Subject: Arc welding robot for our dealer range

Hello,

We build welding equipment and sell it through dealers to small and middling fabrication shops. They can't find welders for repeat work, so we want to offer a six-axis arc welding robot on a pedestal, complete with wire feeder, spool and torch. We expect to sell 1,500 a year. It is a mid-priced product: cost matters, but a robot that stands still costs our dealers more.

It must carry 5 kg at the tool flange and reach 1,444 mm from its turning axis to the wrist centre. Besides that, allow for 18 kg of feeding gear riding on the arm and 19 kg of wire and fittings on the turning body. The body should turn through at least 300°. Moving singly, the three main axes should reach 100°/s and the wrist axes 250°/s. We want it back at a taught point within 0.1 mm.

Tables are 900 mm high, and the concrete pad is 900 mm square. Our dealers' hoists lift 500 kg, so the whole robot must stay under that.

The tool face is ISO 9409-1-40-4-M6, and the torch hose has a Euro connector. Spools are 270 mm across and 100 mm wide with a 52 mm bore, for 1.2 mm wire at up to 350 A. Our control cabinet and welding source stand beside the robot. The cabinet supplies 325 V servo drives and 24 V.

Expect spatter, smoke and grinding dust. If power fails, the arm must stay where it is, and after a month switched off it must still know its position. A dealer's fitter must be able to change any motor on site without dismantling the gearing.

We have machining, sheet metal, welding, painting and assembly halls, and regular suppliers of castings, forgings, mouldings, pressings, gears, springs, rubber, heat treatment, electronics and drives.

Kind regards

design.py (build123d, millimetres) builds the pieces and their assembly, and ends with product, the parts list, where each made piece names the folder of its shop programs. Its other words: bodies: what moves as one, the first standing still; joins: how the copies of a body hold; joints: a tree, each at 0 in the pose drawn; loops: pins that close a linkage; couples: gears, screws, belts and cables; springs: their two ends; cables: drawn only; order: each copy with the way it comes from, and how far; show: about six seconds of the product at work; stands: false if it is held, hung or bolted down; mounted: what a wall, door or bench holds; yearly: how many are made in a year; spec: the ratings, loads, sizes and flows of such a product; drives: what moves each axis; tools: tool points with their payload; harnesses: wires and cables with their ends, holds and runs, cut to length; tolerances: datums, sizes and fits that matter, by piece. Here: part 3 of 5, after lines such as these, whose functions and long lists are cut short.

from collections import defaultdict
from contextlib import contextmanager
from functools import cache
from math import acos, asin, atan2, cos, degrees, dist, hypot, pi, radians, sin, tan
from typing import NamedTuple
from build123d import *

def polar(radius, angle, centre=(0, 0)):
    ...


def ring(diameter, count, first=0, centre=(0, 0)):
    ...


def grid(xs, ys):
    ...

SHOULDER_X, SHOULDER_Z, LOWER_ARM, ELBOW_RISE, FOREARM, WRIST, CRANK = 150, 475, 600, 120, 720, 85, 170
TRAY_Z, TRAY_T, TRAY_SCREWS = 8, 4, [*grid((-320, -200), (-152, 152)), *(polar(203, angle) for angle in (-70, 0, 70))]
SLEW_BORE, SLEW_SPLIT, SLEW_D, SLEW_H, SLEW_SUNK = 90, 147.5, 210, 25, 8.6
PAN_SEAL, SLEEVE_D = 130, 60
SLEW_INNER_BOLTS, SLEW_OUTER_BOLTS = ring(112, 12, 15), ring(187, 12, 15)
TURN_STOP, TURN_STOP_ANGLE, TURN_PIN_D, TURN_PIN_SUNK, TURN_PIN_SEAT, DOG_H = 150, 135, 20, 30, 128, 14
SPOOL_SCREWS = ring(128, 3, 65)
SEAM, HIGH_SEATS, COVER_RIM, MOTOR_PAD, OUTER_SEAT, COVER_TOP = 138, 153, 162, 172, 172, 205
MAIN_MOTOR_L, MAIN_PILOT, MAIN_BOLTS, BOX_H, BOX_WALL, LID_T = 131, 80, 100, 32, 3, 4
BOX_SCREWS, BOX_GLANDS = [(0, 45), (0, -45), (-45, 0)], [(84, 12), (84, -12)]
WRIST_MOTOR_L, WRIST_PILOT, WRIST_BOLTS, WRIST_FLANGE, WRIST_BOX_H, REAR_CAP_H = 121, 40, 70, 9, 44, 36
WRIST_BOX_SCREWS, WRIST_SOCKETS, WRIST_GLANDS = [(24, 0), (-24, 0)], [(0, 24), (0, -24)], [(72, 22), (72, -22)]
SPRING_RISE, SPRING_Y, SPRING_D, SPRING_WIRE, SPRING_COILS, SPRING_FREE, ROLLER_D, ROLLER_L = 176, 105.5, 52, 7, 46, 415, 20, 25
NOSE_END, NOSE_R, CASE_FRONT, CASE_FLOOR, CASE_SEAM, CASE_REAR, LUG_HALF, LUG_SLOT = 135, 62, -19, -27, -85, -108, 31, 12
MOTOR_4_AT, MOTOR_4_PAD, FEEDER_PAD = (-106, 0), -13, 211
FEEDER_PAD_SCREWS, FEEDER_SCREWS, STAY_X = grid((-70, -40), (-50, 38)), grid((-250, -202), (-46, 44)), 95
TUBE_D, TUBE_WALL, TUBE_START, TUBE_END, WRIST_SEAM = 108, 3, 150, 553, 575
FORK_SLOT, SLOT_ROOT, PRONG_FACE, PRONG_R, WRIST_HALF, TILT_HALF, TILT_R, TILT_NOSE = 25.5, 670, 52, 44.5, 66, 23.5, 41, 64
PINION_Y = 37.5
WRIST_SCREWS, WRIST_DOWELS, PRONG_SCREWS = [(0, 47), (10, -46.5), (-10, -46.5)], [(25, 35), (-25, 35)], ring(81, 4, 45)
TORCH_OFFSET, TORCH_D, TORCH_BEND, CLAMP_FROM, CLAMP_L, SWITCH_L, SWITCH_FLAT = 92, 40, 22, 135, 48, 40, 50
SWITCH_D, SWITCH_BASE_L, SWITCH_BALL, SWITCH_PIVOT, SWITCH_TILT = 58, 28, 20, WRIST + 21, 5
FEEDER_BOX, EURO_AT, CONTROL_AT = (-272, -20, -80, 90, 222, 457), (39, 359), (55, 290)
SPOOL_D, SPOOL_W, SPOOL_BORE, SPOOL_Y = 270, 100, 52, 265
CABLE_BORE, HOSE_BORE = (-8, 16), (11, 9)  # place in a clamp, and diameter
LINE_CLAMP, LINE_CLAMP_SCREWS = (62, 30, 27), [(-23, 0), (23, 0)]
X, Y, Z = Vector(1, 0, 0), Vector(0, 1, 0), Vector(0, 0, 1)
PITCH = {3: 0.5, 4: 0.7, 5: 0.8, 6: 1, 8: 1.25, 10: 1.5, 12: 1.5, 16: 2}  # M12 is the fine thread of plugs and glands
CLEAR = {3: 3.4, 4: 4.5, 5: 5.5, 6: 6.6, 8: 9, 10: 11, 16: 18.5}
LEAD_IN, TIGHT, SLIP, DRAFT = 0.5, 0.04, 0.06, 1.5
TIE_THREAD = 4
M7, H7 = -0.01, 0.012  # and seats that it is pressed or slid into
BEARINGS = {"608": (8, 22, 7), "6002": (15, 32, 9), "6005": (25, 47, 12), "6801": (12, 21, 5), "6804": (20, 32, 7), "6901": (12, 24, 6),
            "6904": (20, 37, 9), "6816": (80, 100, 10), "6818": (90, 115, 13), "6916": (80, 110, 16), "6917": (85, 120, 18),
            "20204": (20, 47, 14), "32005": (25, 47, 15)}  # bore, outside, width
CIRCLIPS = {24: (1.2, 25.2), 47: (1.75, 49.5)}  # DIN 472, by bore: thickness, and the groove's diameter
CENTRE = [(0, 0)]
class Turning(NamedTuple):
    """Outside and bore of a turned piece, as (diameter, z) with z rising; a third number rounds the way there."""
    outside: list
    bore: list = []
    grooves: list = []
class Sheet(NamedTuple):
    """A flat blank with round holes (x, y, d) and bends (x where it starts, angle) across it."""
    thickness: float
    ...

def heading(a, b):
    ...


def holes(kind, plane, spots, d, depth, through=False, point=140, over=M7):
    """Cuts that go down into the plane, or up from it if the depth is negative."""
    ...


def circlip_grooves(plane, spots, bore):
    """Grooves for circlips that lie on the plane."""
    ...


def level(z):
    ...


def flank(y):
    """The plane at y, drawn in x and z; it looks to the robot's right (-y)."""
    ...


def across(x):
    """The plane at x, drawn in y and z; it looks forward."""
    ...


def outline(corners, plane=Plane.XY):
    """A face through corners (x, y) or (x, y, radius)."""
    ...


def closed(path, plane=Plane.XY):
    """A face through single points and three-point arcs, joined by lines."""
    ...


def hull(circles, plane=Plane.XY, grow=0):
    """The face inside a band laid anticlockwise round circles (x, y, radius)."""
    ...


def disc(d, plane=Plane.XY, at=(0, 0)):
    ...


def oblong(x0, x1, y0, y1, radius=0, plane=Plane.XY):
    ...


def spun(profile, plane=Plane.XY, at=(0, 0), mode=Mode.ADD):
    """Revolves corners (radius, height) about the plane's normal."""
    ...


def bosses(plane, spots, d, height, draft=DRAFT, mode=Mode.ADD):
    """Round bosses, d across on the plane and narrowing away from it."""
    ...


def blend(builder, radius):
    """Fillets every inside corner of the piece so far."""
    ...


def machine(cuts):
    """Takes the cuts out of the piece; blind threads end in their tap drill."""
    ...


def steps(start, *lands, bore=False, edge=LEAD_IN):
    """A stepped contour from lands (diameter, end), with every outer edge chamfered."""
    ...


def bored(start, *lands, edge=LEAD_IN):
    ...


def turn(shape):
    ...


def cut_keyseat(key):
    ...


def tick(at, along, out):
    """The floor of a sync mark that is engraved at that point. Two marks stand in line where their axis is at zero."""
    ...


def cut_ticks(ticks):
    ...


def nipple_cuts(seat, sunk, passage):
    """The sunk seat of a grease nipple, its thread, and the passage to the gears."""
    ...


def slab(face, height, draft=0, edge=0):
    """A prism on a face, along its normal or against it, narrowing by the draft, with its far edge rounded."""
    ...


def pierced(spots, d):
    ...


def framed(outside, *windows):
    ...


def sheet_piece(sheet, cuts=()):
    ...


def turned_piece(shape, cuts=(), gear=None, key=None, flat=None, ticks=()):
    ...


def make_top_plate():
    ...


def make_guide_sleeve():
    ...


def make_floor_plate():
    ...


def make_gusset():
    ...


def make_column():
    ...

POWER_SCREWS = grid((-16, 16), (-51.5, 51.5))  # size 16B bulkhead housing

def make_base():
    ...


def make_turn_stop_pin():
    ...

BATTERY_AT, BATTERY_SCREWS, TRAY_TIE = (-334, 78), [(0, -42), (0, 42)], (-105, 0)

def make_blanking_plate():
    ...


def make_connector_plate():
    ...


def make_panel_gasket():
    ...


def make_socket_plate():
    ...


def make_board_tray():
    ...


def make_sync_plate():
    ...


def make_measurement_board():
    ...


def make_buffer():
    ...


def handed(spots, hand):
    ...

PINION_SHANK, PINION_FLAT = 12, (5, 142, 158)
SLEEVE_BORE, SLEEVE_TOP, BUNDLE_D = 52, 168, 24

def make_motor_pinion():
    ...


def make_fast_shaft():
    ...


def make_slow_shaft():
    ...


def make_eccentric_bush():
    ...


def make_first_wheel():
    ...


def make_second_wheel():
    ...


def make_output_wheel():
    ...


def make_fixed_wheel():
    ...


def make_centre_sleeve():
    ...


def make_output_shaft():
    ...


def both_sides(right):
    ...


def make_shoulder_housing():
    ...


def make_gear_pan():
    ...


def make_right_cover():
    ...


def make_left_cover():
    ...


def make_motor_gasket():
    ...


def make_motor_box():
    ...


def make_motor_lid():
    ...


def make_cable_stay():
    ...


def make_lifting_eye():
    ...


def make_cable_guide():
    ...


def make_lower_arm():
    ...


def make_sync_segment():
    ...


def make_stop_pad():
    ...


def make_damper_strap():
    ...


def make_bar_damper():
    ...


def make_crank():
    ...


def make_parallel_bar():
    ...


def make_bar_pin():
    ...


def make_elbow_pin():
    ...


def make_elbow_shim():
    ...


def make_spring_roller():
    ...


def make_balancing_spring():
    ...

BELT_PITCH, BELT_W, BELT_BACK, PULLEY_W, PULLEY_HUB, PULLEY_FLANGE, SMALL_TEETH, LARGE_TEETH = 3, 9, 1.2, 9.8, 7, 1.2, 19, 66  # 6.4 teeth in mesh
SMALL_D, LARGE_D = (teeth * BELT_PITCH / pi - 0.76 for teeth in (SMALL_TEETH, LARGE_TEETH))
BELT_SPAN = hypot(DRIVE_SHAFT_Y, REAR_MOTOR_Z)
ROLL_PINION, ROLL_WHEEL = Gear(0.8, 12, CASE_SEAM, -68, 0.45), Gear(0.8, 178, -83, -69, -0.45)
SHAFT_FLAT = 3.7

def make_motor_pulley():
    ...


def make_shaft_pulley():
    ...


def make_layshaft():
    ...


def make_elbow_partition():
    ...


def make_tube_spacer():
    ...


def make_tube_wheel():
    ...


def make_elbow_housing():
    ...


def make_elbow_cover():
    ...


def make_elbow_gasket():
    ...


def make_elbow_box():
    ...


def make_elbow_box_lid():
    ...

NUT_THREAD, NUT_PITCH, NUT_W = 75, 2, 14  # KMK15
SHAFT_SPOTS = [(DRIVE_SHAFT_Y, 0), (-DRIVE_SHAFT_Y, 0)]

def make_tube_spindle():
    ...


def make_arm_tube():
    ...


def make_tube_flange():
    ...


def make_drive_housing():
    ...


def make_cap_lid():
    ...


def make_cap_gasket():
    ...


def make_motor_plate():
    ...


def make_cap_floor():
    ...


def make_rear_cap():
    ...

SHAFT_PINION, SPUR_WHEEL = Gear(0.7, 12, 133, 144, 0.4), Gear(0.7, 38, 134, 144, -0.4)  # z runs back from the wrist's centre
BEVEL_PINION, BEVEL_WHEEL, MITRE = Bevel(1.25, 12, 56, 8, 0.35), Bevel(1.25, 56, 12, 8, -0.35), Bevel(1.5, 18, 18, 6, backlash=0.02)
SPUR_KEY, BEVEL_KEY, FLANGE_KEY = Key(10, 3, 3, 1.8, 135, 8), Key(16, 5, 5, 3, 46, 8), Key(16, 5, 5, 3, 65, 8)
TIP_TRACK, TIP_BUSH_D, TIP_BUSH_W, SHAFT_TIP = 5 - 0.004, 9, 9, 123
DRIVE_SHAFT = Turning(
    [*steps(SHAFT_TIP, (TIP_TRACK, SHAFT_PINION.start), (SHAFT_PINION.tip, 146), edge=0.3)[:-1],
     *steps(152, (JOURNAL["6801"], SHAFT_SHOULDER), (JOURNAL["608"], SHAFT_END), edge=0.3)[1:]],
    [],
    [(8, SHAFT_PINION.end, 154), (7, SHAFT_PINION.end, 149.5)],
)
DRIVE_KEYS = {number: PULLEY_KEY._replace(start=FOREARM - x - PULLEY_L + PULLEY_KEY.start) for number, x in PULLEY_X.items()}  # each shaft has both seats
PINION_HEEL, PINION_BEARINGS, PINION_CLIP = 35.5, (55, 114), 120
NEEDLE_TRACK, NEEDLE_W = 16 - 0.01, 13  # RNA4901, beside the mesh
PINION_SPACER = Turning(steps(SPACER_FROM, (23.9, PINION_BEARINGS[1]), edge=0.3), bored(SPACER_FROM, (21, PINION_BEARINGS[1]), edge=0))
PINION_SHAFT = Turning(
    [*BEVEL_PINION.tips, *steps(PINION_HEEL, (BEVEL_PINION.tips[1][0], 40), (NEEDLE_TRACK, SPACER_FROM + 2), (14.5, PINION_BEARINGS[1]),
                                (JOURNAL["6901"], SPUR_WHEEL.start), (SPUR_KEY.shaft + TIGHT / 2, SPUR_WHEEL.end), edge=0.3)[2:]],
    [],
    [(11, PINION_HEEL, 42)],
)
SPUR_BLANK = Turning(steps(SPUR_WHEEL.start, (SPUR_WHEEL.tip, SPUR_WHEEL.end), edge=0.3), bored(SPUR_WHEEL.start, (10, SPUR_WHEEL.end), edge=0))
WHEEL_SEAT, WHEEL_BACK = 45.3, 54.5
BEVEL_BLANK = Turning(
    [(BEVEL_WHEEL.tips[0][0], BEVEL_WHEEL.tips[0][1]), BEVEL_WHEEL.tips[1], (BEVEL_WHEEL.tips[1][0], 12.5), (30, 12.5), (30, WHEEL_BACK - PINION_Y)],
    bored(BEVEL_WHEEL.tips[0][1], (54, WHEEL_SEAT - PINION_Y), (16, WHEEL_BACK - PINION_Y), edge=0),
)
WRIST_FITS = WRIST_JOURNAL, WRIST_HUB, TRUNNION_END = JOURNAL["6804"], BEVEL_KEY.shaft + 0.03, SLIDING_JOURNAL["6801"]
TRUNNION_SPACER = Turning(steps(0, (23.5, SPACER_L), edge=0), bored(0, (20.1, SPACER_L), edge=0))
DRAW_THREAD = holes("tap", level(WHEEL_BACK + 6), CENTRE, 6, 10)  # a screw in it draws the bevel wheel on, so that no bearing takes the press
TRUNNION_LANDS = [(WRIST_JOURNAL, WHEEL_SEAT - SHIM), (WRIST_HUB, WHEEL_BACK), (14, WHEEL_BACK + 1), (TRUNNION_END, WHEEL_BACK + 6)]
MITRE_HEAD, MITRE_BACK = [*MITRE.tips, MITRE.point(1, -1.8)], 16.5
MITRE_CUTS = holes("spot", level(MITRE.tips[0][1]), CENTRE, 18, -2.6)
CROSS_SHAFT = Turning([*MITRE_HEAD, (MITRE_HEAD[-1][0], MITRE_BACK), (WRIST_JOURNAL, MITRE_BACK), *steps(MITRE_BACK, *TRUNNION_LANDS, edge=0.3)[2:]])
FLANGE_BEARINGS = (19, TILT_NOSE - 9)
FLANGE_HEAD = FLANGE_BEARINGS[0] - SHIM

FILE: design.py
FLANGE_SHAFT = Turning([*MITRE_HEAD, (MITRE_HEAD[-1][0], FLANGE_HEAD), (WRIST_JOURNAL, FLANGE_HEAD),
                        *steps(FLANGE_HEAD, (WRIST_JOURNAL, TILT_NOSE - 0.5), (WRIST_HUB, 74.7), edge=0.3)[2:]])
# It stands between the inner rings, so that the flange's screw clamps them and not the balls.
FLANGE_SPACER = Turning(steps(FLANGE_BEARINGS[0] + 7, (23.5, FLANGE_BEARINGS[1]), edge=0), bored(FLANGE_BEARINGS[0] + 7, (20.1, FLANGE_BEARINGS[1]), edge=0))
FLANGE_SHAFT_CUTS = [*MITRE_CUTS, *holes("tap", level(74.7), CENTRE, 6, 13)]
TILT_SHAFT, SQUARE = Turning(steps(MITRE_BACK, (31.5, TILT_HALF), *TRUNNION_LANDS, edge=0.3)), 24
SQUARE_WINDOW = oblong(-SQUARE / 2, SQUARE / 2, -7, 7, 4, flank(-13))  # where the floor under the square would be thin
# ISO 9409-1-40-4-M6
TOOL_FLANGE = Turning(steps(TILT_NOSE, (25, TILT_NOSE + 2), (50, WRIST)), bored(TILT_NOSE, (16, 75), (25, WRIST)))
TOOL_BOLTS, TOOL_DOWEL, FLANGE_TICK = ring(40, 4, 45), [(0, 20)], tick((0, -25, TILT_NOSE + 6), Z, -Y)
TOOL_FLANGE_CUTS = [*holes("tap", level(WRIST), TOOL_BOLTS, 6, 12), *holes("ream", level(WRIST), TOOL_DOWEL, 6, 7)]


def make_drive_shaft():
    with BuildPart() as shaft:
        add(turned_piece(DRIVE_SHAFT, gear=SHAFT_PINION))
        for size in DRIVE_KEYS.values():
            cut_keyseat(size)
    return shaft.part


def make_flange_spacer():
    return turned_piece(FLANGE_SPACER)


def make_pinion_spacer():
    return turned_piece(PINION_SPACER)


def make_trunnion_spacer():
    return turned_piece(TRUNNION_SPACER)


def make_spur_wheel():
    return turned_piece(SPUR_BLANK, gear=SPUR_WHEEL, key=SPUR_KEY)


def make_bevel_pinion():
    return turned_piece(PINION_SHAFT, gear=BEVEL_PINION, key=SPUR_KEY)


def make_bevel_wheel():
    return turned_piece(BEVEL_BLANK, gear=BEVEL_WHEEL, key=BEVEL_KEY)


def make_cross_shaft():
    return turned_piece(CROSS_SHAFT, MITRE_CUTS + DRAW_THREAD, MITRE, BEVEL_KEY)


def make_flange_shaft():
    return turned_piece(FLANGE_SHAFT, FLANGE_SHAFT_CUTS, MITRE, FLANGE_KEY)


def drive_square(plane, tight=0):
    half = (SQUARE + tight) / 2
    return oblong(-half, half, -half, half, 4, plane)


def make_tilt_shaft():
    with BuildPart() as shaft:
        turn(TILT_SHAFT)
        machine(DRAW_THREAD)
        cut_keyseat(BEVEL_KEY)
        extrude(level(MITRE_BACK) * framed(disc(2 * SQUARE), drive_square(Plane.XY, TIGHT)), TILT_HALF - MITRE_BACK, mode=Mode.SUBTRACT)
    return shaft.part


def make_tool_flange():
    return turned_piece(TOOL_FLANGE, TOOL_FLANGE_CUTS, key=FLANGE_KEY, ticks=[FLANGE_TICK])


PINION_SPOTS, WRIST_CENTRE, GEAR_FLOOR, SCREW_SEAT = [(PINION_Y, 0), (-PINION_Y, 0)], [(FOREARM, 0)], WRIST_SEAM + 13, WRIST_SEAM + 40
SPUR_POCKET = hull([(y, 0, 14.3) for y, _ in PINION_SPOTS], across(GEAR_FLOOR))
# Grease nipples under the two spur meshes and the two bevel meshes: seat, how far it is sunk, and its passage
FORK_NIPPLES = [(Plane((x, s * y, z), X, -Z), sunk, passage) for x, y, z, sunk, passage in ((WRIST_SEAM + 8, 27, -42, 9, 28), (680, PINION_Y, -39, 5, 30)) for s in (1, -1)]
FORK_TICK = tick((FOREARM, FORK_SLOT + 5, -PRONG_R), Y, -Z)
FORK_CUTS = [
    *holes("seat", across(GEAR_FLOOR), PINION_SPOTS, 24, GEAR_FLOOR - FOREARM + PINION_BEARINGS[0]),
    *holes("ream", across(GEAR_FLOOR), SHAFT_SPOTS, TIP_BUSH_D - TIGHT / 2, -TIP_BUSH_W),
    *circlip_grooves(Plane((FOREARM - PINION_CLIP, 0, 0), Y, -X), PINION_SPOTS, 24),
    *holes("spot", across(FOREARM - PINION_BEARINGS[0]), PINION_SPOTS, 20, 24 - PINION_BEARINGS[0]),
    *holes("drill", across(WRIST_SEAM), WRIST_SCREWS, CLEAR[6], WRIST_SEAM - SCREW_SEAT, True),
    *holes("ream", across(WRIST_SEAM), WRIST_DOWELS, 5, -7),
    *holes("spot", across(SCREW_SEAT + 2), WRIST_SCREWS, 11, 2),
    *(cut for s in (1, -1) for cut in holes("room", flank(-s * 59), WRIST_CENTRE, 2 * PRONG_R + 3, s * (59 - PRONG_FACE))),
    *(cut for s in (1, -1) for cut in holes("seat", flank(-s * PRONG_FACE), WRIST_CENTRE, 74, s * 12)),
    *(cut for s in (1, -1) for cut in holes("seat", flank(-s * 40), WRIST_CENTRE, 32, s * 15, True)),
    *(cut for s in (1, -1) for cut in holes("tap", flank(-s * PRONG_FACE), [(FOREARM + x, z) for x, z in PRONG_SCREWS], 3, s * 8)),
    *(cut for nipple in FORK_NIPPLES for cut in nipple_cuts(*nipple)),
]


@cache
def fork_skin():
    prongs = [(WRIST_SEAM + 8, 50, 20, 18), (625, 56.5, 35, 26), (675, 57.5, 43, 17), (FOREARM, PRONG_FACE + 1.5, PRONG_R - 0.5, 3)]  # x, half width, half height, corner
    with BuildPart() as skin:
        spun([(0, WRIST_SEAM), (TUBE_D / 2 + 0.5, WRIST_SEAM), (TUBE_D / 2 + 1, 615, 200), (46, SLOT_ROOT + 5, 8), (0, SLOT_ROOT + 5)], across(0))
        loft([outline([(y, 0), (y - 1, z, r), (1 - y, z, r), (-y, 0), (1 - y, -z, r), (y - 1, -z, r)], across(x)) for x, y, z, r in prongs])
        add(both_sides(spun([(0, 0), (PRONG_R, 0), (PRONG_R, PRONG_FACE + 2), (0, PRONG_FACE + 5)], flank(0), WRIST_CENTRE[0], Mode.PRIVATE)))
        for way in (1, -1):
            slot = [oblong(SLOT_ROOT - grow, 800, -FORK_SLOT - grow, FORK_SLOT + grow, 6, level(z)) for z, grow in ((0, 0), (way * 60, 1.5))]
            loft(slot, ruled=True, mode=Mode.SUBTRACT)
        for way, half in ((1, 9), (-1, 19)):  # recesses for the screws' heads
            add(slab(oblong(SCREW_SEAT + 0.5, SLOT_ROOT + 20, -half, half, 2, level(way * 60)), way * -20, 3), mode=Mode.SUBTRACT)
    return skin.part


def fork_room():
    with BuildPart() as room:
        add(slab(oblong(-21, 21, -35, 35, 10, across(WRIST_SEAM - 30)), SLOT_ROOT - WRIST_SEAM + 20, edge=8))
        bosses(across(GEAR_FLOOR - 2), SHAFT_SPOTS, 2 * TIP_BUSH_D + 2, 2 * TIP_BUSH_W, mode=Mode.SUBTRACT)
    return room.part


def make_wrist_fork():
    with BuildPart() as fork:
        add(fork_skin())
        add(fork_room(), mode=Mode.SUBTRACT)
        extrude(SPUR_POCKET, WRIST_SEAM - GEAR_FLOOR, mode=Mode.SUBTRACT)
        machine(FORK_CUTS)
        cut_ticks([FORK_TICK])
    return fork.part


PRONG_COVER = Turning(
    [(73, PRONG_FACE - 1.5), (74 - SLIP, PRONG_FACE - 1), (74 - SLIP, PRONG_FACE), (2 * PRONG_R, PRONG_FACE), (2 * PRONG_R, PRONG_FACE + 3), (48, WRIST_HALF, 28)],
    bored(PRONG_FACE - 1.5, (34, WHEEL_BACK + 1), (21 + M7, WHEEL_BACK + 6), (17, WRIST_HALF - 4), (40, WRIST_HALF), edge=0.3),
)
PRONG_COVER_CUTS = [*holes("spot", level(PRONG_FACE + 11), PRONG_SCREWS, 6, 8), *holes("drill", level(PRONG_FACE + 3), PRONG_SCREWS, CLEAR[3], 3, True)]
TILT_BACK, TILT_NIPPLE = -28, Plane((8, 0, -36), X, -Z)
TILT_TICKS = [tick((0, TILT_HALF - 4, 0.5 - TILT_R), Y, -Z), tick((TILT_NOSE - 4, 0, -23), X, -Z)]

TILT_CUTS = [
    *holes("seat", across(TILT_BACK), CENTRE, 32, TILT_BACK - 26),
    *holes("seat", across(TILT_NOSE), CENTRE, 37, 9),
    *holes("room", across(TILT_NOSE - 9), CENTRE, 28, TILT_NOSE - 35, True),
    *holes("seat", flank(TILT_HALF), CENTRE, 32, -7),
    *holes("room", flank(MITRE_BACK), CENTRE, 30, -12),
    *nipple_cuts(TILT_NIPPLE, 5, 21),
]


def make_prong_cover():
    return turned_piece(PRONG_COVER, PRONG_COVER_CUTS)


def tilt_skin(stock=0):
    with BuildPart() as skin:
        for way in (1, -1):
            bosses(flank(0), CENTRE, 2 * TILT_R, way * (TILT_HALF + stock))
        spun([(0, 0), (23, 0), (23, TILT_NOSE + stock), (0, TILT_NOSE + 1.5 * stock)], across(0))
        back = [(TILT_BACK - 1.5 * stock, 0), (TILT_BACK - stock / 2, 40), (-50, 40), (-50, -40), (TILT_BACK - stock / 2, -40)]
        extrude(outline(back), 50, both=True, mode=Mode.SUBTRACT)
        blend(skin, 3)
    return skin.part


def make_tilt_body():
    with BuildPart() as body:
        add(tilt_skin())
        machine(TILT_CUTS)
        extrude(drive_square(flank(-MITRE_BACK)), TILT_HALF - MITRE_BACK, mode=Mode.SUBTRACT)
        extrude(SQUARE_WINDOW, TILT_HALF - MITRE_BACK, mode=Mode.SUBTRACT)
        cut_ticks(TILT_TICKS)
    return body.part


# ---------------------------------------------------------------- mounts of the welding gear
MOUNT_T, CLAMP_HALF, CLAMP_LUG, CLAMP_EAR, CLAMP_SLIT = 12, 24, 33, 7, 2
MOUNT_SCREWS, CLAMP_SCREWS = [(WRIST + 12, -9), (WRIST + 31, 9)], [(CLAMP_FROM + 12, -15), (CLAMP_FROM + CLAMP_L - 12, 15)]
MOUNT_DOWELS, CLAMP_DOWELS = handed(MOUNT_SCREWS, -1), handed(CLAMP_SCREWS, -1)
TORCH_KEY_W, TORCH_KEY_L, TORCH_NOTCH_L = 6, 10, 10.5  # a key behind the torch's collar sets the way its neck points
PINCH_SCREWS = [(x, 28.5) for x, _ in CLAMP_SCREWS]
TORCH_PLATE = Sheet(MOUNT_T, oblong(WRIST - 3, 210, -24, 24, 8))
TORCH_PLATE_CUTS = [
    *holes("drill", level(MOUNT_T), MOUNT_SCREWS + CLAMP_SCREWS, CLEAR[6], MOUNT_T, True),
    *holes("ream", level(MOUNT_T), MOUNT_DOWELS + CLAMP_DOWELS, 5, MOUNT_T, True),
]
CLAMP_H = TORCH_OFFSET - SWITCH_FLAT - MOUNT_T
CLAMP_SECTION = [(-CLAMP_HALF, -CLAMP_H), (CLAMP_HALF, -CLAMP_H), (CLAMP_LUG, -14, 3), (CLAMP_LUG, CLAMP_EAR), (13, CLAMP_HALF, 14), (-CLAMP_HALF, CLAMP_HALF, 14)]
CLAMP_CUTS = [
    *holes("seat", across(CLAMP_FROM + CLAMP_L), CENTRE, TORCH_D, CLAMP_L, True),
    *holes("tap", level(-CLAMP_H), CLAMP_SCREWS, 6, -10),
    *holes("ream", level(-CLAMP_H), CLAMP_DOWELS, 5, -7),
    *holes("spot", level(CLAMP_EAR + 8), PINCH_SCREWS, 8, 8),
    *holes("drill", level(CLAMP_EAR), PINCH_SCREWS, CLEAR[4], CLAMP_EAR - 1, True),
    *holes("tap", level(0), PINCH_SCREWS, 4, 11),
]
BRACKET_T, BRACKET_SIDE = 4, 100
BRACKET_FOLD = BRACKET_SIDE - BRACKET_T
BRACKET_EDGE = BRACKET_FOLD + Sheet(BRACKET_T, None, radius=BRACKET_T).allowance(90) + FEEDER_PAD - BRACKET_T  # less a height on the flange: its x in the flat
FEEDER_BRACKET = Sheet(  # in the flat, x runs to the robot's left and y to the rear
    BRACKET_T,
    outline([(-68, 12, 8), (BRACKET_FOLD + 14, 12), (BRACKET_EDGE - 140, -178, 6), (BRACKET_EDGE - 106, -178, 6), (BRACKET_EDGE - 106, 40, 20),
             (BRACKET_FOLD + 30, 110, 8), (BRACKET_FOLD - 12, 110, 4), (80, 262, 8), (24, 262, 10), (18, 420, 8), (-58, 420, 8), (-68, 262, 30)]),
    pierced([*((y, -x) for x, y in FEEDER_PAD_SCREWS + FEEDER_SCREWS), (BRACKET_EDGE - ELBOW_RISE, -STAY_X)], CLEAR[6]),
    [(BRACKET_FOLD, -90)],
    BRACKET_T,
)
BRACKET_TIE = (-226, 66)
BRACKET_CLAMP = Pos(-20, 402, BRACKET_T)  # on a tongue behind the feeder's inlets
FEEDER_BRACKET_CUTS = [
    *holes("tap", level(BRACKET_T), [(BRACKET_TIE[1], -BRACKET_TIE[0])], TIE_THREAD, BRACKET_T, True),
    *holes("tap", Plane(BRACKET_CLAMP), LINE_CLAMP_SCREWS, 6, BRACKET_T, True),
]
STAY = Turning(steps(NOSE_R - 1, (16, BRACKET_SIDE)), bored(NOSE_R - 1, (7, BRACKET_SIDE), edge=0))
HUB_SCREWS = ring(80, 3, 5)
# An arm of the spool plate reaches back along the wire as it leaves the coil, and is bent across behind the spool.
# It holds the conduit's end and a clamp for the supply lines. In the flat, x runs along the arm
SPOOL_PLATE_T, SPOOL_BEND_R, SPOOL_ARM_WAY, SPOOL_ARM_L, SPOOL_ARM_W, WIRE_TANGENT = 10, 16, 168, 220, 40, 93
CONDUIT_RISE = SPOOL_Y + SPOOL_W / 2 - COVER_TOP
SPOOL_ARM_END = SPOOL_ARM_L + Sheet(SPOOL_PLATE_T, None, radius=SPOOL_BEND_R).allowance(90) + CONDUIT_RISE - 6


def on_spool_plate(spots):
    return [polar(hypot(*spot), heading((0, 0), spot) - SPOOL_ARM_WAY) for spot in spots]


def spool_plate_plan():
    near, far = WIRE_TANGENT - SPOOL_ARM_W / 2, WIRE_TANGENT + SPOOL_ARM_W / 2
    arm = outline([(50, -30), (170, near, 40), (SPOOL_ARM_END, near, 8), (SPOOL_ARM_END, far, 8), (130, far, 40), (0, 55)])
    return (disc(150) + arm).faces()[0]


SPOOL_PLATE = Sheet(SPOOL_PLATE_T, spool_plate_plan(), pierced(on_spool_plate(handed(SPOOL_SCREWS, -1)), CLEAR[8]), [(SPOOL_ARM_L, 90)], SPOOL_BEND_R)
CONDUIT_SEAT, SHOULDER_CLAMP = (Plane((SPOOL_ARM_L + SPOOL_BEND_R + SPOOL_PLATE_T, WIRE_TANGENT, z), Z, X).location for z in (CONDUIT_RISE, 60))
SPOOL_PLATE_CUTS = [
    *holes("tap", level(SPOOL_PLATE_T), on_spool_plate(HUB_SCREWS), 8, SPOOL_PLATE_T, True),
    *holes("tap", Plane(CONDUIT_SEAT), CENTRE, 12, SPOOL_PLATE_T, True),
    *holes("tap", Plane(SHOULDER_CLAMP), LINE_CLAMP_SCREWS, 6, SPOOL_PLATE_T, True),
]


def make_torch_plate():
    return sheet_piece(TORCH_PLATE, TORCH_PLATE_CUTS)


def torch_key(length=TORCH_NOTCH_L, play=0):
    """The floor of the notch in the clamp, or the rear end of the key."""
    return hull([(0, -TORCH_D / 2 + z, (TORCH_KEY_W - play) / 2) for z in (-0.5, 4)], across(CLAMP_FROM + CLAMP_L - length))


def make_torch_clamp():
    with BuildPart() as collar:
        extrude(outline(CLAMP_SECTION, across(CLAMP_FROM)), CLAMP_L)
        extrude(oblong(0, CLAMP_LUG, -CLAMP_SLIT / 2, CLAMP_SLIT / 2, 0, across(CLAMP_FROM)), CLAMP_L, mode=Mode.SUBTRACT)
        extrude(torch_key(), TORCH_NOTCH_L, mode=Mode.SUBTRACT)
        machine(CLAMP_CUTS)
    return collar.part


def make_feeder_bracket():
    return sheet_piece(FEEDER_BRACKET, FEEDER_BRACKET_CUTS)


def make_bracket_stay():
    return turned_piece(STAY)


def make_spool_plate():
    return sheet_piece(SPOOL_PLATE, SPOOL_PLATE_CUTS)


# ---------------------------------------------------------------- bought parts
# Cap screws are of class 12.9, and every screw goes in with threadlocker. Ball bearings outside the oil chambers are sealed and greased.
HEADS = {"ISO4762": {3: (5.5, 3, 2.5), 4: (7, 4, 3), 5: (8.5, 5, 4), 6: (10, 6, 5), 8: (13, 8, 6), 10: (16, 10, 8), 16: (24, 16, 14)},
         "ISO7380": {3: (5.7, 1.65, 2), 4: (7.6, 2.2, 2.5), 5: (9.5, 2.75, 3), 6: (10.5, 3.3, 4)}}  # head across, high, socket
LARGER_BEARINGS = {"6904": ("ball bearing", 38), "6816": ("ball bearing", 150), "6818": ("ball bearing", 280), "6916": ("ball bearing", 380),
                   "6917": ("ball bearing", 550), "20204": ("barrel roller bearing", 115), "32005": ("taper roller bearing", 115)}  # grams
SEALED_BEARINGS = {"6002": ("sealed and greased ball bearing", 30), "6005": ("sealed and greased ball bearing", 80)}  # above the oil of axis 1


def make_ring(bore, d, height):
    with BuildPart() as part:
        with BuildSketch():
            Circle(d / 2)
            Circle(bore / 2, mode=Mode.SUBTRACT)
        extrude(amount=height)
    return part.part


def hexagon(flats, z):
    return outline(ring(flats / cos(radians(30)), 6), level(z))


def make_screw(standard, d, length):
    head, high, socket = HEADS[standard][d]
    crown = [(head / 2, 0.9 * high), (head / 2 - 0.1 * high, high)] if standard == "ISO4762" else [(head / 2, 0.15 * high), (0.41 * head, 0.6 * high), (0.62 * socket, high)]
    with BuildPart() as screw:
        spun([(0, -length), (d / 2 - 0.5, -length), (d / 2, 0.5 - length), (d / 2, 0), (head / 2, 0), *crown, (0, high)])
        extrude(hexagon(socket, high), -0.55 * high, mode=Mode.SUBTRACT)
    return screw.part


def make_set_screw():
    with BuildPart() as screw:
        turn(Turning(steps(-5, (4, 0), edge=0.4)))
        extrude(hexagon(2, 0), -2, mode=Mode.SUBTRACT)
    return screw.part


def make_dowel(d, length):
    return turned_piece(Turning(steps(0, (d, length))))


def make_diamond_pin(d, length):
    """A dowel with an r6 shank, whose upper half is a sliding fit, relieved to two lands on +y and -y: along x it gives 0.15 either way."""
    land, waist, play = d / 8, 0.36 * d, 0.04
    diamond = outline([(waist, 0), (land / 2, d / 2), (-land / 2, d / 2), (-waist, 0), (-land / 2, -d / 2), (land / 2, -d / 2)])
    with BuildPart() as pin:
        add(make_dowel(d + TIGHT / 2, length))
        for head in (disc(d - play), diamond):
            extrude(level(length / 2 - 0.5) * framed(disc(2 * d), head), length, mode=Mode.SUBTRACT)
    return pin.part


def make_shoulder_screw():
    with BuildPart() as screw:
        turn(Turning(steps(-16, (10, 0), (12 - SLIP, ROLLER_L), (18, ROLLER_L + 9))))
        extrude(hexagon(6, ROLLER_L + 9), -5, mode=Mode.SUBTRACT)
    return screw.part


def make_circlip(bore):
    thickness, d = CIRCLIPS[bore]
    with BuildPart() as clip:
        add(make_ring(0.84 * d, d, thickness))
        extrude(oblong(0, d, -0.12 * d, 0.12 * d), thickness, mode=Mode.SUBTRACT)
    return clip.part


def make_o_ring(bore, cord):
    with BuildPart() as seal:
        Torus((bore + cord) / 2, cord / 2)
    return seal.part


def make_bearing_ring(size, inner):
    bore, d, width = BEARINGS[size]
    track = bore + 0.32 * (d - bore)
    rise = 0.3 if size in LARGER_BEARINGS else -0.1  # balls and rollers go with one ring and run in the other's groove
    race = [(track, 0), (track, 0.25 * width), (track + rise * (d - bore), 0.4 * width)]
    race += [(across_d, width - z) for across_d, z in race[::-1]]
    return turned_piece(Turning(race, [(bore, 0), (bore, width)]) if inner else Turning([(d, 0), (d, width)], [(across_d + 0.1, z) for across_d, z in race]))


def make_lip_seal(shaft, d, width):
    with BuildPart() as seal:
        lip = [(shaft / 2 + 2, 1.5), (shaft / 2 + 2, width - 1), (shaft / 2, width - 1), (shaft / 2, width - 2), (shaft / 2 + 0.8, 0)]
        spun([(d / 2, 0), (d / 2, width), (d / 2 - 1.5, width), (d / 2 - 1.5, 1.5), *lip])
    return seal.part


def make_end_cap(d, width):
    with BuildPart() as cap:
        spun([(0, width - 1.5), (d / 2 - 2, width - 1.5), (d / 2 - 2, 0), (d / 2 + 0.4, 0), (d / 2 + 0.4, width, 0.8), (0, width)])
    return cap.part


def make_key(key):
    with BuildPart() as part:
        extrude(hull([(0, z, key.width / 2) for z in (key.width / 2, key.length - key.width / 2)], across(0)), key.height)
    return part.part


def make_slewing_ring(inner):
    with BuildPart() as part:
        if inner:
            add(make_ring(SLEW_BORE, SLEW_SPLIT, SLEW_H))
            machine([*holes("drill", level(SLEW_H), SLEW_INNER_BOLTS, CLEAR[8], SLEW_H, True), *holes("spot", level(0), SLEW_INNER_BOLTS, 14, -SLEW_SUNK)])
        else:
            add(make_ring(SLEW_SPLIT + 0.1, SLEW_D, SLEW_H))
            machine([*holes("drill", level(SLEW_H), SLEW_OUTER_BOLTS, CLEAR[8], SLEW_H, True), *holes("spot", level(0), SLEW_OUTER_BOLTS, 14, -SLEW_SUNK)])
    return part.part


def motor_shell(width, corner_d, length, bolts, screw, flange):
    """A square servomotor frame with its corners fluted for the fixing screws."""
    extrude(disc(corner_d), length)
    extrude(oblong(-width / 2, width / 2, -width / 2, width / 2), length, mode=Mode.INTERSECT)
    for spot in ring(bolts, 4, 45):
        extrude(hull([(*spot, screw), (1.5 * spot[0], 1.5 * spot[1], 2 * screw)], level(flange)), length, mode=Mode.SUBTRACT)
    machine(holes("drill", level(flange), ring(bolts, 4, 45), CLEAR[screw], flange, True))


SOCKET_MOUTH, MOTOR_SEAMS = MAIN_MOTOR_L + 23, (26, 106)
# Power and resolver take plugs of two families: name, and the socket's length, width and depth
MOTOR_PLUGS = [("Micro-Fit 2x3", 10.4, 7.2, 6.2), ("DF11 2x4", 10.5, 5.3, 4.7)]
MAIN_MOTOR_TAPS = holes("tap", level(MAIN_MOTOR_L), BOX_SCREWS, 4, 9)
WRIST_MOTOR_TAPS = holes("tap", level(WRIST_MOTOR_L), WRIST_BOX_SCREWS, 4, 9)


def make_main_stator():
    with BuildPart() as stator:
        motor_shell(104, 116, MAIN_MOTOR_L, MAIN_BOLTS, 6, 10)
        seam = framed(disc(120), (disc(114) & oblong(-51, 51, -51, 51)).faces()[0])
        extrude([level(z) * seam for z in MOTOR_SEAMS], 1, mode=Mode.SUBTRACT)  # between the stator and its end shields
        turn(Turning(steps(-20, (40, -5), (MAIN_PILOT - SLIP, 0), edge=0)))
        spun([(0, -20), (11.05, -20), (11.05, 8), (31, 8), (31, 72), (11.05, 72), (11.05, 80), (39, 80), (39, MAIN_MOTOR_L), (0, MAIN_MOTOR_L)], mode=Mode.SUBTRACT)
        carrier = [(40, MAIN_MOTOR_L), (46, MAIN_MOTOR_L), (46, SOCKET_MOUTH), (91, SOCKET_MOUTH), (91, SOCKET_MOUTH + 8), (40, SOCKET_MOUTH + 8)]
        extrude(outline(carrier, flank(0)), 20, both=True)  # it carries the power and resolver sockets
        for (x, y), (_, length, width, depth) in zip(BOX_GLANDS, MOTOR_PLUGS):
            extrude(oblong(x - width / 2, x + width / 2, y - length / 2, y + length / 2, 0, level(SOCKET_MOUTH)), depth, mode=Mode.SUBTRACT)
        machine(MAIN_MOTOR_TAPS)
    return stator.part


def make_main_rotor():
    with BuildPart() as rotor:
        turn(Turning(steps(134 - MOTOR_PAD, (22, 8.1), (60, 71.9), (22, 79.5), (14, MAIN_MOTOR_L - 3))))
        extrude(disc(PINION_SHANK, level(134 - MOTOR_PAD)), 8.5, mode=Mode.SUBTRACT)
        extrude(level(134 - MOTOR_PAD) * (disc(PINION_SHANK) & oblong(-9, PINION_FLAT[0], -9, 9)).faces()[0], 21, mode=Mode.SUBTRACT)
    return rotor.part


def make_wrist_stator():
    with BuildPart() as stator:
        motor_shell(62, 80, WRIST_MOTOR_L, WRIST_BOLTS, 5, WRIST_FLANGE)
        extrude(disc(WRIST_PILOT - SLIP), -3)
        spun([(0, -3), (4.05, -3), (4.05, 8), (16, 8), (16, 68), (4.05, 68), (4.05, 76), (19, 76), (19, WRIST_MOTOR_L), (0, WRIST_MOTOR_L)], mode=Mode.SUBTRACT)
        for (x, y), (_, length, width, depth) in zip(WRIST_SOCKETS, MOTOR_PLUGS):
            extrude(oblong(x - length / 2, x + length / 2, y - width / 2, y + width / 2, 0, level(WRIST_MOTOR_L)), -depth, mode=Mode.SUBTRACT)
        machine(WRIST_MOTOR_TAPS)
    return stator.part


def make_wrist_rotor():
    return turned_piece(Turning(steps(-39, (8, 8.1), (31, 67.9), (8, WRIST_MOTOR_L - 3))), flat=(SHAFT_FLAT, -40, -6))


def make_resolver(shaft, seat):
    return turned_piece(Turning(steps(0, (seat + TIGHT, 12), (0.68 * seat, 18)), bored(0, (shaft + 0.2, 18))))


def make_belt():
    wheels = [(0, 0, LARGE_D / 2), (BELT_SPAN, 0, SMALL_D / 2)]
    with BuildPart() as belt:
        extrude(framed(hull(wheels, level(0.4), BELT_BACK), hull(wheels, level(0.4))), BELT_W)
    return belt.part


GLAND_L, TIE_H, TIE_STUD = 20, 9, 5


def make_gland(bore):
    with BuildPart() as gland:
        spun([(0, -5), (6, -5), (6, 7), (7.4, 7), (7.4, GLAND_L, 3), (0, GLAND_L)])
        extrude(hexagon(15, 0), 4)
        extrude(hexagon(15, 7), 8)
        extrude(disc(bore, level(-5)), GLAND_L + 5, mode=Mode.SUBTRACT)
    return gland.part


def make_tie_mount():
    with BuildPart() as mount:
        extrude(oblong(-9, 9, -7, 7, 2), TIE_H)
        extrude(oblong(-4.5, 4.5, 3, 6, 0, flank(0)), 8, both=True, mode=Mode.SUBTRACT)
        extrude(disc(TIE_THREAD), -TIE_STUD)
    return mount.part


def make_oil_plug():
    with BuildPart() as plug:
        turn(Turning(steps(-10, (12, 0), (17, 3))))
        extrude(hexagon(6, 3), -5, mode=Mode.SUBTRACT)
    return plug.part


def make_drain_plug():
    with BuildPart() as plug:
        extrude(disc(12), -TRAY_T)
        extrude(hexagon(17, 0), 4)
        extrude(disc(6, level(3)), -TRAY_T - 3, mode=Mode.SUBTRACT)
        extrude(disc(2, flank(0), (0, 1.8)), 10, both=True, mode=Mode.SUBTRACT)
    return plug.part


def make_sleeve_grommet():
    """It plugs the centre sleeve and roofs its seal; the cables turn in its soft lip."""
    plug, lip, brim = SLEEVE_BORE / 2 + 0.6, BUNDLE_D / 2, SLEEVE_D / 2 + 4
    with BuildPart() as grommet:
        spun([(plug - 3, -10), (plug - 1, -10), (plug, -8), (plug, 0), (brim, 0), (brim, 2), (plug, 3), (lip, 7), (lip, 6), (plug - 3, 2)])
    return grommet.part


def make_nipple():
    with BuildPart() as nipple:
        extrude(disc(6), -5)
        extrude(hexagon(7, 0), 3)
        spun([(0, 1.5), (1, 1.5), (2.5, 3), (0, 3)], mode=Mode.SUBTRACT)
    return nipple.part


def make_nut(d, flats, height):
    with BuildPart() as nut:
        extrude(hexagon(flats, 0), height)
        extrude(disc(d), height, mode=Mode.SUBTRACT)
    return nut.part


def make_lock_nut():
    with BuildPart() as nut:
        turn(Turning(steps(0, (98, NUT_W), edge=1.5), bored(0, (NUT_THREAD, NUT_W))))
        extrude([oblong(45.5, 50, -4, 4).rotate(Axis.Z, 90 * k) for k in range(4)], NUT_W, mode=Mode.SUBTRACT)
        extrude([Plane((*spot, NUT_W / 2), z_dir=(*spot, 0)) * hexagon(4, 0) for spot in ring(98, 3, 45)], -4, mode=Mode.SUBTRACT)
    return nut.part


HOOD_PEGS, HOOD_EXIT, HOOD_NECK, HOOD_GLAND = [(-32, 36), (32, 36)], 66, 56, 94


def make_power_socket():
    with BuildPart() as socket:
        extrude(oblong(-22.5, 22.5, -57, 57, 4), 4)
        extrude(oblong(-21.5, 21.5, -46.5, 46.5, 4), 28)
        extrude(oblong(-17, 17, -41, 41, 2), -12)
        extrude([oblong(*sorted((s * 21, s * 25)), -44, 44, 1, level(12)) for s in (1, -1)], 10)  # two locking levers
        extrude([outline([(s * 40, 14), (s * 62, 30, 3), (s * 57, 38, 3), (s * 47.5, 27), (s * 40, 26)], across(-11)) for s in (1, -1)], 22)
        extrude([framed(oblong(y - 7, y + 7, 20, z + 6, 3, across(x)), disc(6.2, across(x), (y, z))) for x in (-24, 22) for y, z in HOOD_PEGS], 2)
        machine(holes("drill", level(4), POWER_SCREWS, CLEAR[4], 4, True))
    return socket.part


def make_power_plug():
    with BuildPart() as hood:
        add(slab(oblong(-21.5, 21.5, -46.5, 46.5, 5, level(28)), 62, 1.5, 3))
        spun([(0, 44), (18, 44), (18, HOOD_NECK), (13, HOOD_NECK), (13, HOOD_GLAND, 2), (0, HOOD_GLAND)], flank(0), (0, HOOD_EXIT))
        extrude([flank(0) * (Pos(0, HOOD_EXIT) * hexagon(28, z)) for z in (HOOD_NECK + 2, HOOD_GLAND - 18)], 14)  # the gland's body and nut
        extrude([disc(6, across(0), peg) for peg in HOOD_PEGS], 22.6, both=True)
    return hood.part


def make_panel_part(*lands):
    """A round socket or button, held in a 22 mm hole by a nut."""
    return turned_piece(Turning(steps(-18, (22, 0), *lands)))


def make_brake_button():
    with BuildPart() as button:
        add(make_panel_part((36, 18)))
        extrude(oblong(-7, 7, -24, 24, 2, level(8)), 10)  # the guard's two tabs
        spun([(5, 8), (5, 14), (13, 18), (0, 18), (0, 8)], mode=Mode.SUBTRACT)
    return button.part


def make_signal_plug():
    with BuildPart() as plug:
        spun([(0, 18), (11.5, 18), (11.5, 8), (14, 8), (14, 60, 11), (0, 60)])
        spun([(0, 0), (11.5, 0), (11, 32), (7, 52), (0, 52)], flank(0), (0, 45))
    return plug.part


def make_battery():
    with BuildPart() as pack:
        add(slab(oblong(-18, 18, -33, 33, 4), 36, edge=3))
        extrude(oblong(-8, 8, -48, 48, 3), 2)
        machine(holes("drill", level(2), BATTERY_SCREWS, CLEAR[4], 2, True))
    return pack.part


FEEDER_FOOT, FEEDER_WALL, DOOR_CORNER, FEEDER_SPINE, EURO_THREAD = FEEDER_PAD + BRACKET_T, 4, (20, 390), 16, 33
FEEDER_TAPS = holes("tap", level(FEEDER_FOOT), FEEDER_SCREWS, 6, -10)
FEED_ROLLS = grid((-135, -85), (EURO_AT[1] - 15.2, EURO_AT[1] + 15.2))
CURRENT_INLET, GAS_INLET = ((-30, 260), 30, 16), ((5, 262), 10, 24)  # place, diameter, length
DOOR_RIVETS = [(x, DOOR_CORNER[0] + 6) for x in (-75, -215)]


@cache
def feeder_shell():
    x0, x1, y0, y1, z0, z1 = FEEDER_BOX
    section = outline([(y0 + 22, z0, 8), (y1 - 22, z0, 8), (y1, z0 + 40, 8), (y1, z1 - 30, 8), (y1 - 30, z1, 8), (y0 + 24, z1, 8), (y0, z1 - 27, 8), (y0, z0 + 40, 8)])
    with BuildPart() as shell:
        add(slab(across(x0) * section, x1 - x0, edge=4))
        extrude(across(x0 + FEEDER_WALL) * Face(section.outer_wire().offset_2d(-FEEDER_WALL)), x1 - x0 - 2 * FEEDER_WALL, dir=X, mode=Mode.SUBTRACT)
    return shell.part


def door_room():
    return slab(oblong(DOOR_CORNER[0], 120, DOOR_CORNER[1], 480, 0, across(FEEDER_BOX[0] - 5)), 280)


def make_feeder_case():
    x0, x1, y0, y1, z0, z1 = FEEDER_BOX
    with BuildPart() as case:
        add(feeder_shell())
        add(door_room(), mode=Mode.SUBTRACT)
        extrude([oblong(a, b, y0 + 24, y1 - 24, 3, level(FEEDER_FOOT)) for a, b in ((x0 + 12, x0 + 32), (-212, -192), (x1 - 12, x1 - 2))], z0 - FEEDER_FOOT + 9)
        spun([(0, x1 - 2), (30, x1 - 2), (29, x1 + 10, 3), (EURO_THREAD / 2, x1 + 10), (EURO_THREAD / 2, x1 + 22), (0, x1 + 22)], across(0), EURO_AT)
        for spot, d, length in ((EURO_AT, 18, 22), CURRENT_INLET, GAS_INLET):  # inlets of wire, current and gas
            extrude(disc(d, across(x0), spot), -length)
        add([slab(oblong(x - 18, x + 18, -8, y + 6, 4, level(z1)), 7, edge=3) for x, y in DOOR_RIVETS])  # hinges
        extrude([disc(5, level(z1), rivet) for rivet in DOOR_RIVETS], -FEEDER_WALL)
        extrude([disc(9, flank(y0), spot) for spot in grid((-45, -245), (280, 345, 410))], -2, mode=Mode.SUBTRACT)
        bosses(across(x1), [(-10, 256)], 8, 2, 20)  # screw heads in the front and in the socket's flange
        bosses(across(x1 + 9), ring(53, 3, -130, EURO_AT), 4, 2.5, 10)
        extrude([oblong(30, 80, z, z + 3, 1, across(x1)) for z in range(268, 310, 7)], -1.5, mode=Mode.SUBTRACT)  # grooves
        extrude(oblong(x0 + 2, x1 - 2, z0 + 20, z1 - 2, 0, flank(FEEDER_SPINE)), FEEDER_WALL)  # it carries rolls, gear motor and gas valve
        extrude([disc(30, flank(FEEDER_SPINE), spot) for spot in FEED_ROLLS], -30)
        extrude(oblong(-150, -70, 315, 395, 10, flank(FEEDER_SPINE)), 72)
        extrude(disc(60, across(-149), (-22, 350)), -100)
        extrude(oblong(-250, -215, 250, 290, 3, flank(FEEDER_SPINE)), 34)
        machine(FEEDER_TAPS)
    return case.part


def make_feeder_door():
    with BuildPart() as door:
        add(feeder_shell())
        add(door_room(), mode=Mode.INTERSECT)
        extrude([disc(5, level(FEEDER_BOX[5]), rivet) for rivet in DOOR_RIVETS], -FEEDER_WALL, mode=Mode.SUBTRACT)
    return door.part


TORCH_REAR, NECK_BEND_X, NECK_R, NECK_D, NECK_END = -3, 326, 140, 24, 62
GUARD_END = Pos(26, -8, 160) * Rot(10, 24, 0)
NECK_TIP = Pos(NECK_BEND_X, 0, TORCH_OFFSET) * Rot(0, TORCH_BEND, 0) * Pos(NECK_END, 0, 0) * Plane.YZ.location
SWITCH_PAD = Plane((0, SWITCH_FLAT, 0), Z, Y)
SWITCH_TAPS = holes("tap", SWITCH_PAD, MOUNT_SCREWS, 6, 10)


def make_euro_plug():
    with BuildPart() as plug:
        turn(Turning(steps(0, (48, 26), (36, 34), (44, 80), edge=2)))
        loft([disc(40, level(80)), disc(23, Plane(GUARD_END))])
        extrude(disc(EURO_THREAD), 14, mode=Mode.SUBTRACT)
    return plug.part


def make_collision_switch():
    top = level(WRIST + SWITCH_BASE_L)
    with BuildPart() as switch:
        turn(Turning(steps(WRIST - 4, (25 - SLIP, WRIST), (SWITCH_D, WRIST + SWITCH_BASE_L))))
        with Locations((0, 0, SWITCH_PIVOT)):
            Sphere(SWITCH_BALL / 2 + SLIP / 2, mode=Mode.SUBTRACT)
        machine([*holes("drill", top, TOOL_BOLTS, CLEAR[6], SWITCH_BASE_L, True), *holes("spot", top, TOOL_BOLTS, 11, SWITCH_BASE_L - 10)])
        machine(holes("ream", level(WRIST), TOOL_DOWEL, 6, -6))
    return switch.part


def make_switch_head():
    """It carries the torch. The switch's spring holds it on its seat; a crash tips it, and that opens the contact."""
    under = WRIST + SWITCH_BASE_L + SWITCH_D / 2 * tan(radians(SWITCH_TILT))
    with BuildPart() as head:
        turn(Turning(steps(SWITCH_PIVOT, (10, under), (SWITCH_D, WRIST + SWITCH_L))))
        with Locations((0, 0, SWITCH_PIVOT)):
            Sphere(SWITCH_BALL / 2)
        extrude(oblong(-18, 18, 0, SWITCH_FLAT, 3, level(under + 1)), WRIST + SWITCH_L - under - 1)
        extrude(oblong(-18, 18, SWITCH_D / 2 + 4, SWITCH_FLAT, 3, level(WRIST + 3)), SWITCH_L - 3)
        machine([*holes("drill", level(WRIST + SWITCH_L), TOOL_BOLTS, 11, 10, True), *holes("ream", SWITCH_PAD, MOUNT_DOWELS, 5, 7), *SWITCH_TAPS])
    return head.part


def make_torch():
    with BuildPart() as torch:
        body = [(16, TORCH_REAR, 4), (17, 84), (19, 85), (19, 101), (18, 102), (18, 128), (TORCH_D / 2, 130), (TORCH_D / 2, 183), (24, 183), (24, 200), (15, 240)]
        spun([(0, TORCH_REAR), *body, (0, 240)], across(0), (0, TORCH_OFFSET))
        extrude(Pos(0, 0, TORCH_OFFSET) * torch_key(TORCH_KEY_L, 2 * SLIP), TORCH_KEY_L)
        with BuildLine(Plane.XZ) as neck:
            FilletPolyline((235, TORCH_OFFSET), (NECK_BEND_X, TORCH_OFFSET), polar(NECK_END, -TORCH_BEND, (NECK_BEND_X, TORCH_OFFSET)), radius=NECK_R)
        sweep(disc(NECK_D, across(235), (0, TORCH_OFFSET)), neck.line)
        extrude(disc(10, Plane(NECK_TIP)), -12, mode=Mode.SUBTRACT)
    return torch.part


def make_gas_diffuser():
    return turned_piece(Turning(steps(-10, (10, 0), (18, 46), (15, 76)), bored(-10, (4, 66), (6, 76), edge=0)))


def make_contact_tip():
    return turned_piece(Turning([(6, 68), (6, 76), (8, 76), (8, 104), (5, 112)], bored(68, (1.2, 112), edge=0)))


def make_gas_nozzle():
    return turned_piece(Turning([(20, 46), (20, 100), (17, 115)], [(15, 46), (15, 70), (17, 72), (17, 100), (14, 115)]))


HUB_START = COVER_TOP + SPOOL_PLATE.thickness


def make_spool_spindle():
    shape = Turning(steps(HUB_START, (100, HUB_START + 8), (44, SPOOL_Y - 8.1), (30, SPOOL_Y + SPOOL_W + 14.1), (38, SPOOL_Y + SPOOL_W + 18)))
    return turned_piece(shape, holes("drill", level(HUB_START + 8), HUB_SCREWS, CLEAR[8], 8, True))


def make_spool_hub():
    end = SPOOL_Y + SPOOL_W
    shape = Turning(steps(SPOOL_Y - 8, (150, SPOOL_Y), (SPOOL_BORE - 0.4, end - 2), (48, end + 14)), bored(SPOOL_Y - 8, (30.1, end + 14)))
    return turned_piece(shape, holes("drill", level(SPOOL_Y), HUB_SCREWS, 16, 8, True))  # the spindle's screws and their driver pass these holes


COUPLING_L, CONDUIT_D = 30, 7


def make_conduit_coupling():
    with BuildPart() as coupling:
        extrude(hexagon(17, 0), 6)
        turn(Turning(steps(-SPOOL_PLATE_T - 2, (12, 0), (15, COUPLING_L))))
        spun([(0, -SPOOL_PLATE_T - 2), (4, -SPOOL_PLATE_T - 2), (1.5, -4), (1.5, 10), (CONDUIT_D / 2, 10), (CONDUIT_D / 2, COUPLING_L), (0, COUPLING_L)], mode=Mode.SUBTRACT)
    return coupling.part


def make_line_clamp():
    length, width, height = LINE_CLAMP
    with BuildPart() as clamp:
        extrude(oblong(-length / 2, length / 2, -width / 2, width / 2, 4), height)
        extrude([disc(d, flank(0), (x, height / 2)) for x, d in (CABLE_BORE, HOSE_BORE)], width, both=True, mode=Mode.SUBTRACT)
        machine(holes("drill", level(height), LINE_CLAMP_SCREWS, CLEAR[6], height, True))
    return clamp.part


def make_spool():
    half = [(SPOOL_BORE / 2, 0), (SPOOL_D / 2, 0, 2), (SPOOL_D / 2, 7, 2), (85, 7)]
    with BuildPart() as spool:
        spun([*half, *((r, SPOOL_W - z, *rest) for r, z, *rest in half[::-1])])
        for face, way in ((0, 1), (SPOOL_W, -1)):  # pockets between the ribs
            for inner, outer, count, depth in ((30, 81, 6, 48), (88, SPOOL_D / 2 - 6, 18, 3.5)):
                span = 180 / count - 120 / inner
                pocket = closed([[polar(outer, a) for a in (-span, 0, span)], [polar(inner, a) for a in (span, 0, -span)]], level(face))
                extrude([pocket.rotate(Axis.Z, 360 * k / count) for k in range(count)], way * depth, mode=Mode.SUBTRACT)
    return spool.part


# ---------------------------------------------------------------- list of pieces
ORANGE, DARK, STEEL, GEAR_STEEL = "#e2632a paint", "#38383c paint", "steel", "case-hardening steel 16MnCr5"
PIECES, MAKERS = {}, {}


def made(material, finish, *makers):
    for maker in makers:
        folder = maker.__name__.removeprefix("make_")
        name = folder.replace("_", " ").capitalize()
        PIECES[name], MAKERS[name] = {"folder": folder, "material": material, "finish": finish}, maker


def bought(name, sold_as, maker, *sizes, **more):
    PIECES[name], MAKERS[name] = {"bought": sold_as, **more}, lambda: maker(*sizes)
    return name


def thread(male, d, pitch, start, end):
    return [{"male": male, "d": d, "pitch": pitch, "from": [0, 0, start], "to": [0, 0, end]}]


def tapped(cuts):
    return [{"male": False, "d": c.d, "pitch": PITCH[c.d], "from": list(c.at), "to": list(c.at + c.along * c.depth)} for c in cuts]


made("mild steel S235", DARK, make_top_plate, make_floor_plate, make_column, make_gusset)
made("cast iron", ORANGE, make_base, make_gear_pan, make_right_cover, make_left_cover)
made("ductile iron", ORANGE, make_shoulder_housing, make_lower_arm, make_crank, make_parallel_bar)
made("aluminium A356", ORANGE, make_elbow_housing)  # in temper T6, which yields at 165 MPa, for the 110 MPa in its tail at the drive's peak
made("aluminium A356", ORANGE, make_elbow_cover, make_drive_housing, make_wrist_fork, make_tilt_body)
made("aluminium A380", ORANGE, make_motor_box, make_motor_lid, make_elbow_box, make_elbow_box_lid, make_rear_cap)
made("mild steel S235", ORANGE, make_connector_plate, make_socket_plate, make_blanking_plate, make_sync_plate, make_sync_segment, make_cable_guide, make_cable_stay, make_damper_strap)
made("structural steel S355", ORANGE, make_tube_spindle, make_arm_tube, make_tube_flange, make_lifting_eye)
made("aluminium 5052-H32", "aluminium", make_board_tray)
made("stainless steel 304", STEEL, make_elbow_shim)
made("structural steel S355", "blackened steel", make_turn_stop_pin)
made("mild steel S235", "black paint", make_feeder_bracket, make_spool_plate)
made("aluminium 6061-T6", ORANGE, make_motor_plate, make_cap_floor, make_cap_lid, make_prong_cover)
made("aluminium 6061-T6", "aluminium", make_torch_plate, make_torch_clamp, make_bracket_stay, make_pinion_spacer, make_elbow_partition)

made(GEAR_STEEL, STEEL, make_motor_pinion, make_fast_shaft, make_slow_shaft, make_first_wheel, make_second_wheel, make_output_wheel, make_fixed_wheel)
made(GEAR_STEEL, STEEL, make_layshaft, make_tube_wheel, make_drive_shaft, make_spur_wheel, make_bevel_pinion, make_bevel_wheel, make_cross_shaft, make_flange_shaft)
made("alloy steel 42CrMo4", STEEL, make_output_shaft, make_bar_pin, make_tilt_shaft, make_tool_flange)
made("alloy steel 42CrMo4", ORANGE, make_elbow_pin)
made("steel C45", STEEL, make_guide_sleeve, make_eccentric_bush)
made("steel C45", STEEL, make_centre_sleeve, make_tube_spacer, make_trunnion_spacer, make_flange_spacer, make_motor_pulley, make_shaft_pulley)
made("phosphor bronze", "nickel", make_spring_roller)
made("spring steel", ORANGE, make_balancing_spring)
made("rubber NBR", "black rubber", make_buffer, make_panel_gasket, make_motor_gasket, make_elbow_gasket, make_cap_gasket)
made("TPU", "#e2632a rubber", make_stop_pad)
made("rubber NBR", "#e2632a rubber", make_bar_damper)
made("FR4", "green plastic", make_measurement_board)
PIECES["Tube spindle"]["threads"] = thread(True, NUT_THREAD, NUT_PITCH, ROLL_WHEEL.start - NUT_W - 1, ROLL_WHEEL.start - 3)

MAIN_MOTOR, WRIST_MOTOR = "AC servomotor 325 V 1 kW, 3.2 Nm at 3000 rpm, 4.5 A", "AC servomotor 325 V 150 W, 0.48 Nm at 3000 rpm, 1 A"
SLEWING, FEEDER, SPOOL_BRAKE = "sealed crossed roller bearing RU148, 90x210x25", "four-roll wire feeder 24 V", "spool hub with friction brake"
bought("Main stator", MAIN_MOTOR, make_main_stator, finish=ORANGE, grams=3500, threads=tapped(MAIN_MOTOR_TAPS))
bought("Main rotor", MAIN_MOTOR, make_main_rotor, finish=STEEL, grams=1400)
bought("Main brake", "spring-applied brake 24 V 11 W, 5 Nm", make_ring, 14.2, 78 + TIGHT, 28, finish="blackened steel", grams=650)
bought("Main resolver", "brushless resolver size 21", make_resolver, 14, 78, finish="aluminium", grams=230)
bought("Wrist stator", WRIST_MOTOR, make_wrist_stator, finish=ORANGE, grams=850, threads=tapped(WRIST_MOTOR_TAPS))
bought("Wrist rotor", WRIST_MOTOR, make_wrist_rotor, finish=STEEL, grams=330)
bought("Wrist brake", "spring-applied brake 24 V 6 W, 0.7 Nm", make_ring, 8.2, 38 + TIGHT, 26, finish="blackened steel", grams=170)
bought("Flange brake", "spring-applied brake 24 V 6 W, 0.25 Nm", make_ring, 8.2, 38 + TIGHT, 26, finish="blackened steel", grams=160)  # it slips before the mitres yield
bought("Wrist resolver", "brushless resolver size 10", make_resolver, 8, 38, finish="aluminium", grams=50)
bought("Main bearing inner", SLEWING, make_slewing_ring, True, finish=STEEL, grams=1600)
bought("Main bearing outer", SLEWING, make_slewing_ring, False, finish=ORANGE, grams=3300)
bought("Belt", "toothed belt HTD 231-3M-9", make_belt, finish="black rubber", material="rubber CR", grams=6)
bought("Set screw", "ISO4026 M4x5", make_set_screw)
for size, *washer in ((4, 4.3, 9, 0.8), (16, 17, 30, 3)):
    bought(f"Washer M{size}", f"ISO7089 M{size}", make_ring, *washer)
bought("Hub dowel", "hardened pull dowel ISO 8735 10x30", make_dowel, 10.012, 30, finish=STEEL, grams=17)
for size, *washer, grams in ((4, 4.3, 8, 0.5, 0.13), (5, 5.3, 10, 0.6, 0.25)):
    bought(f"Toothed washer M{size}", f"serrated lock washer DIN 6798 A M{size}", make_ring, *washer, finish="zinc steel", grams=grams)
bought("Segment dowel", "hardened dowel ISO 8734 8x24", make_dowel, 8.012, 24, finish=STEEL, grams=9)
bought("Earth stud", "STUD M4x10", turned_piece, Turning([(4, 0), (4, 9.5), (3.1, 10)]))
bought("Nut M4", "ISO4032 M4", make_nut, 4, 7, 3.2)
bought("Stop pin", "heavy slotted pin ISO 8752 8x26", make_ring, 5, 8 + 2 * TIGHT, 26, finish="blackened steel", grams=6)
bought("Stop sleeve", "rubber bush 20x28x20", make_ring, TURN_PIN_D - 0.3, 28, 20, finish="black rubber", material="rubber NBR", grams=8)
bought("Needle bearing", "needle roller bearing RNA4901, 16x24x13", make_ring, 16.02, 24, NEEDLE_W, finish=STEEL, grams=18)
bought("Needle bush", "drawn cup needle roller bearing HK0509, 5x9x9", make_ring, 5.01, TIP_BUSH_D, TIP_BUSH_W, finish=STEEL, grams=2)
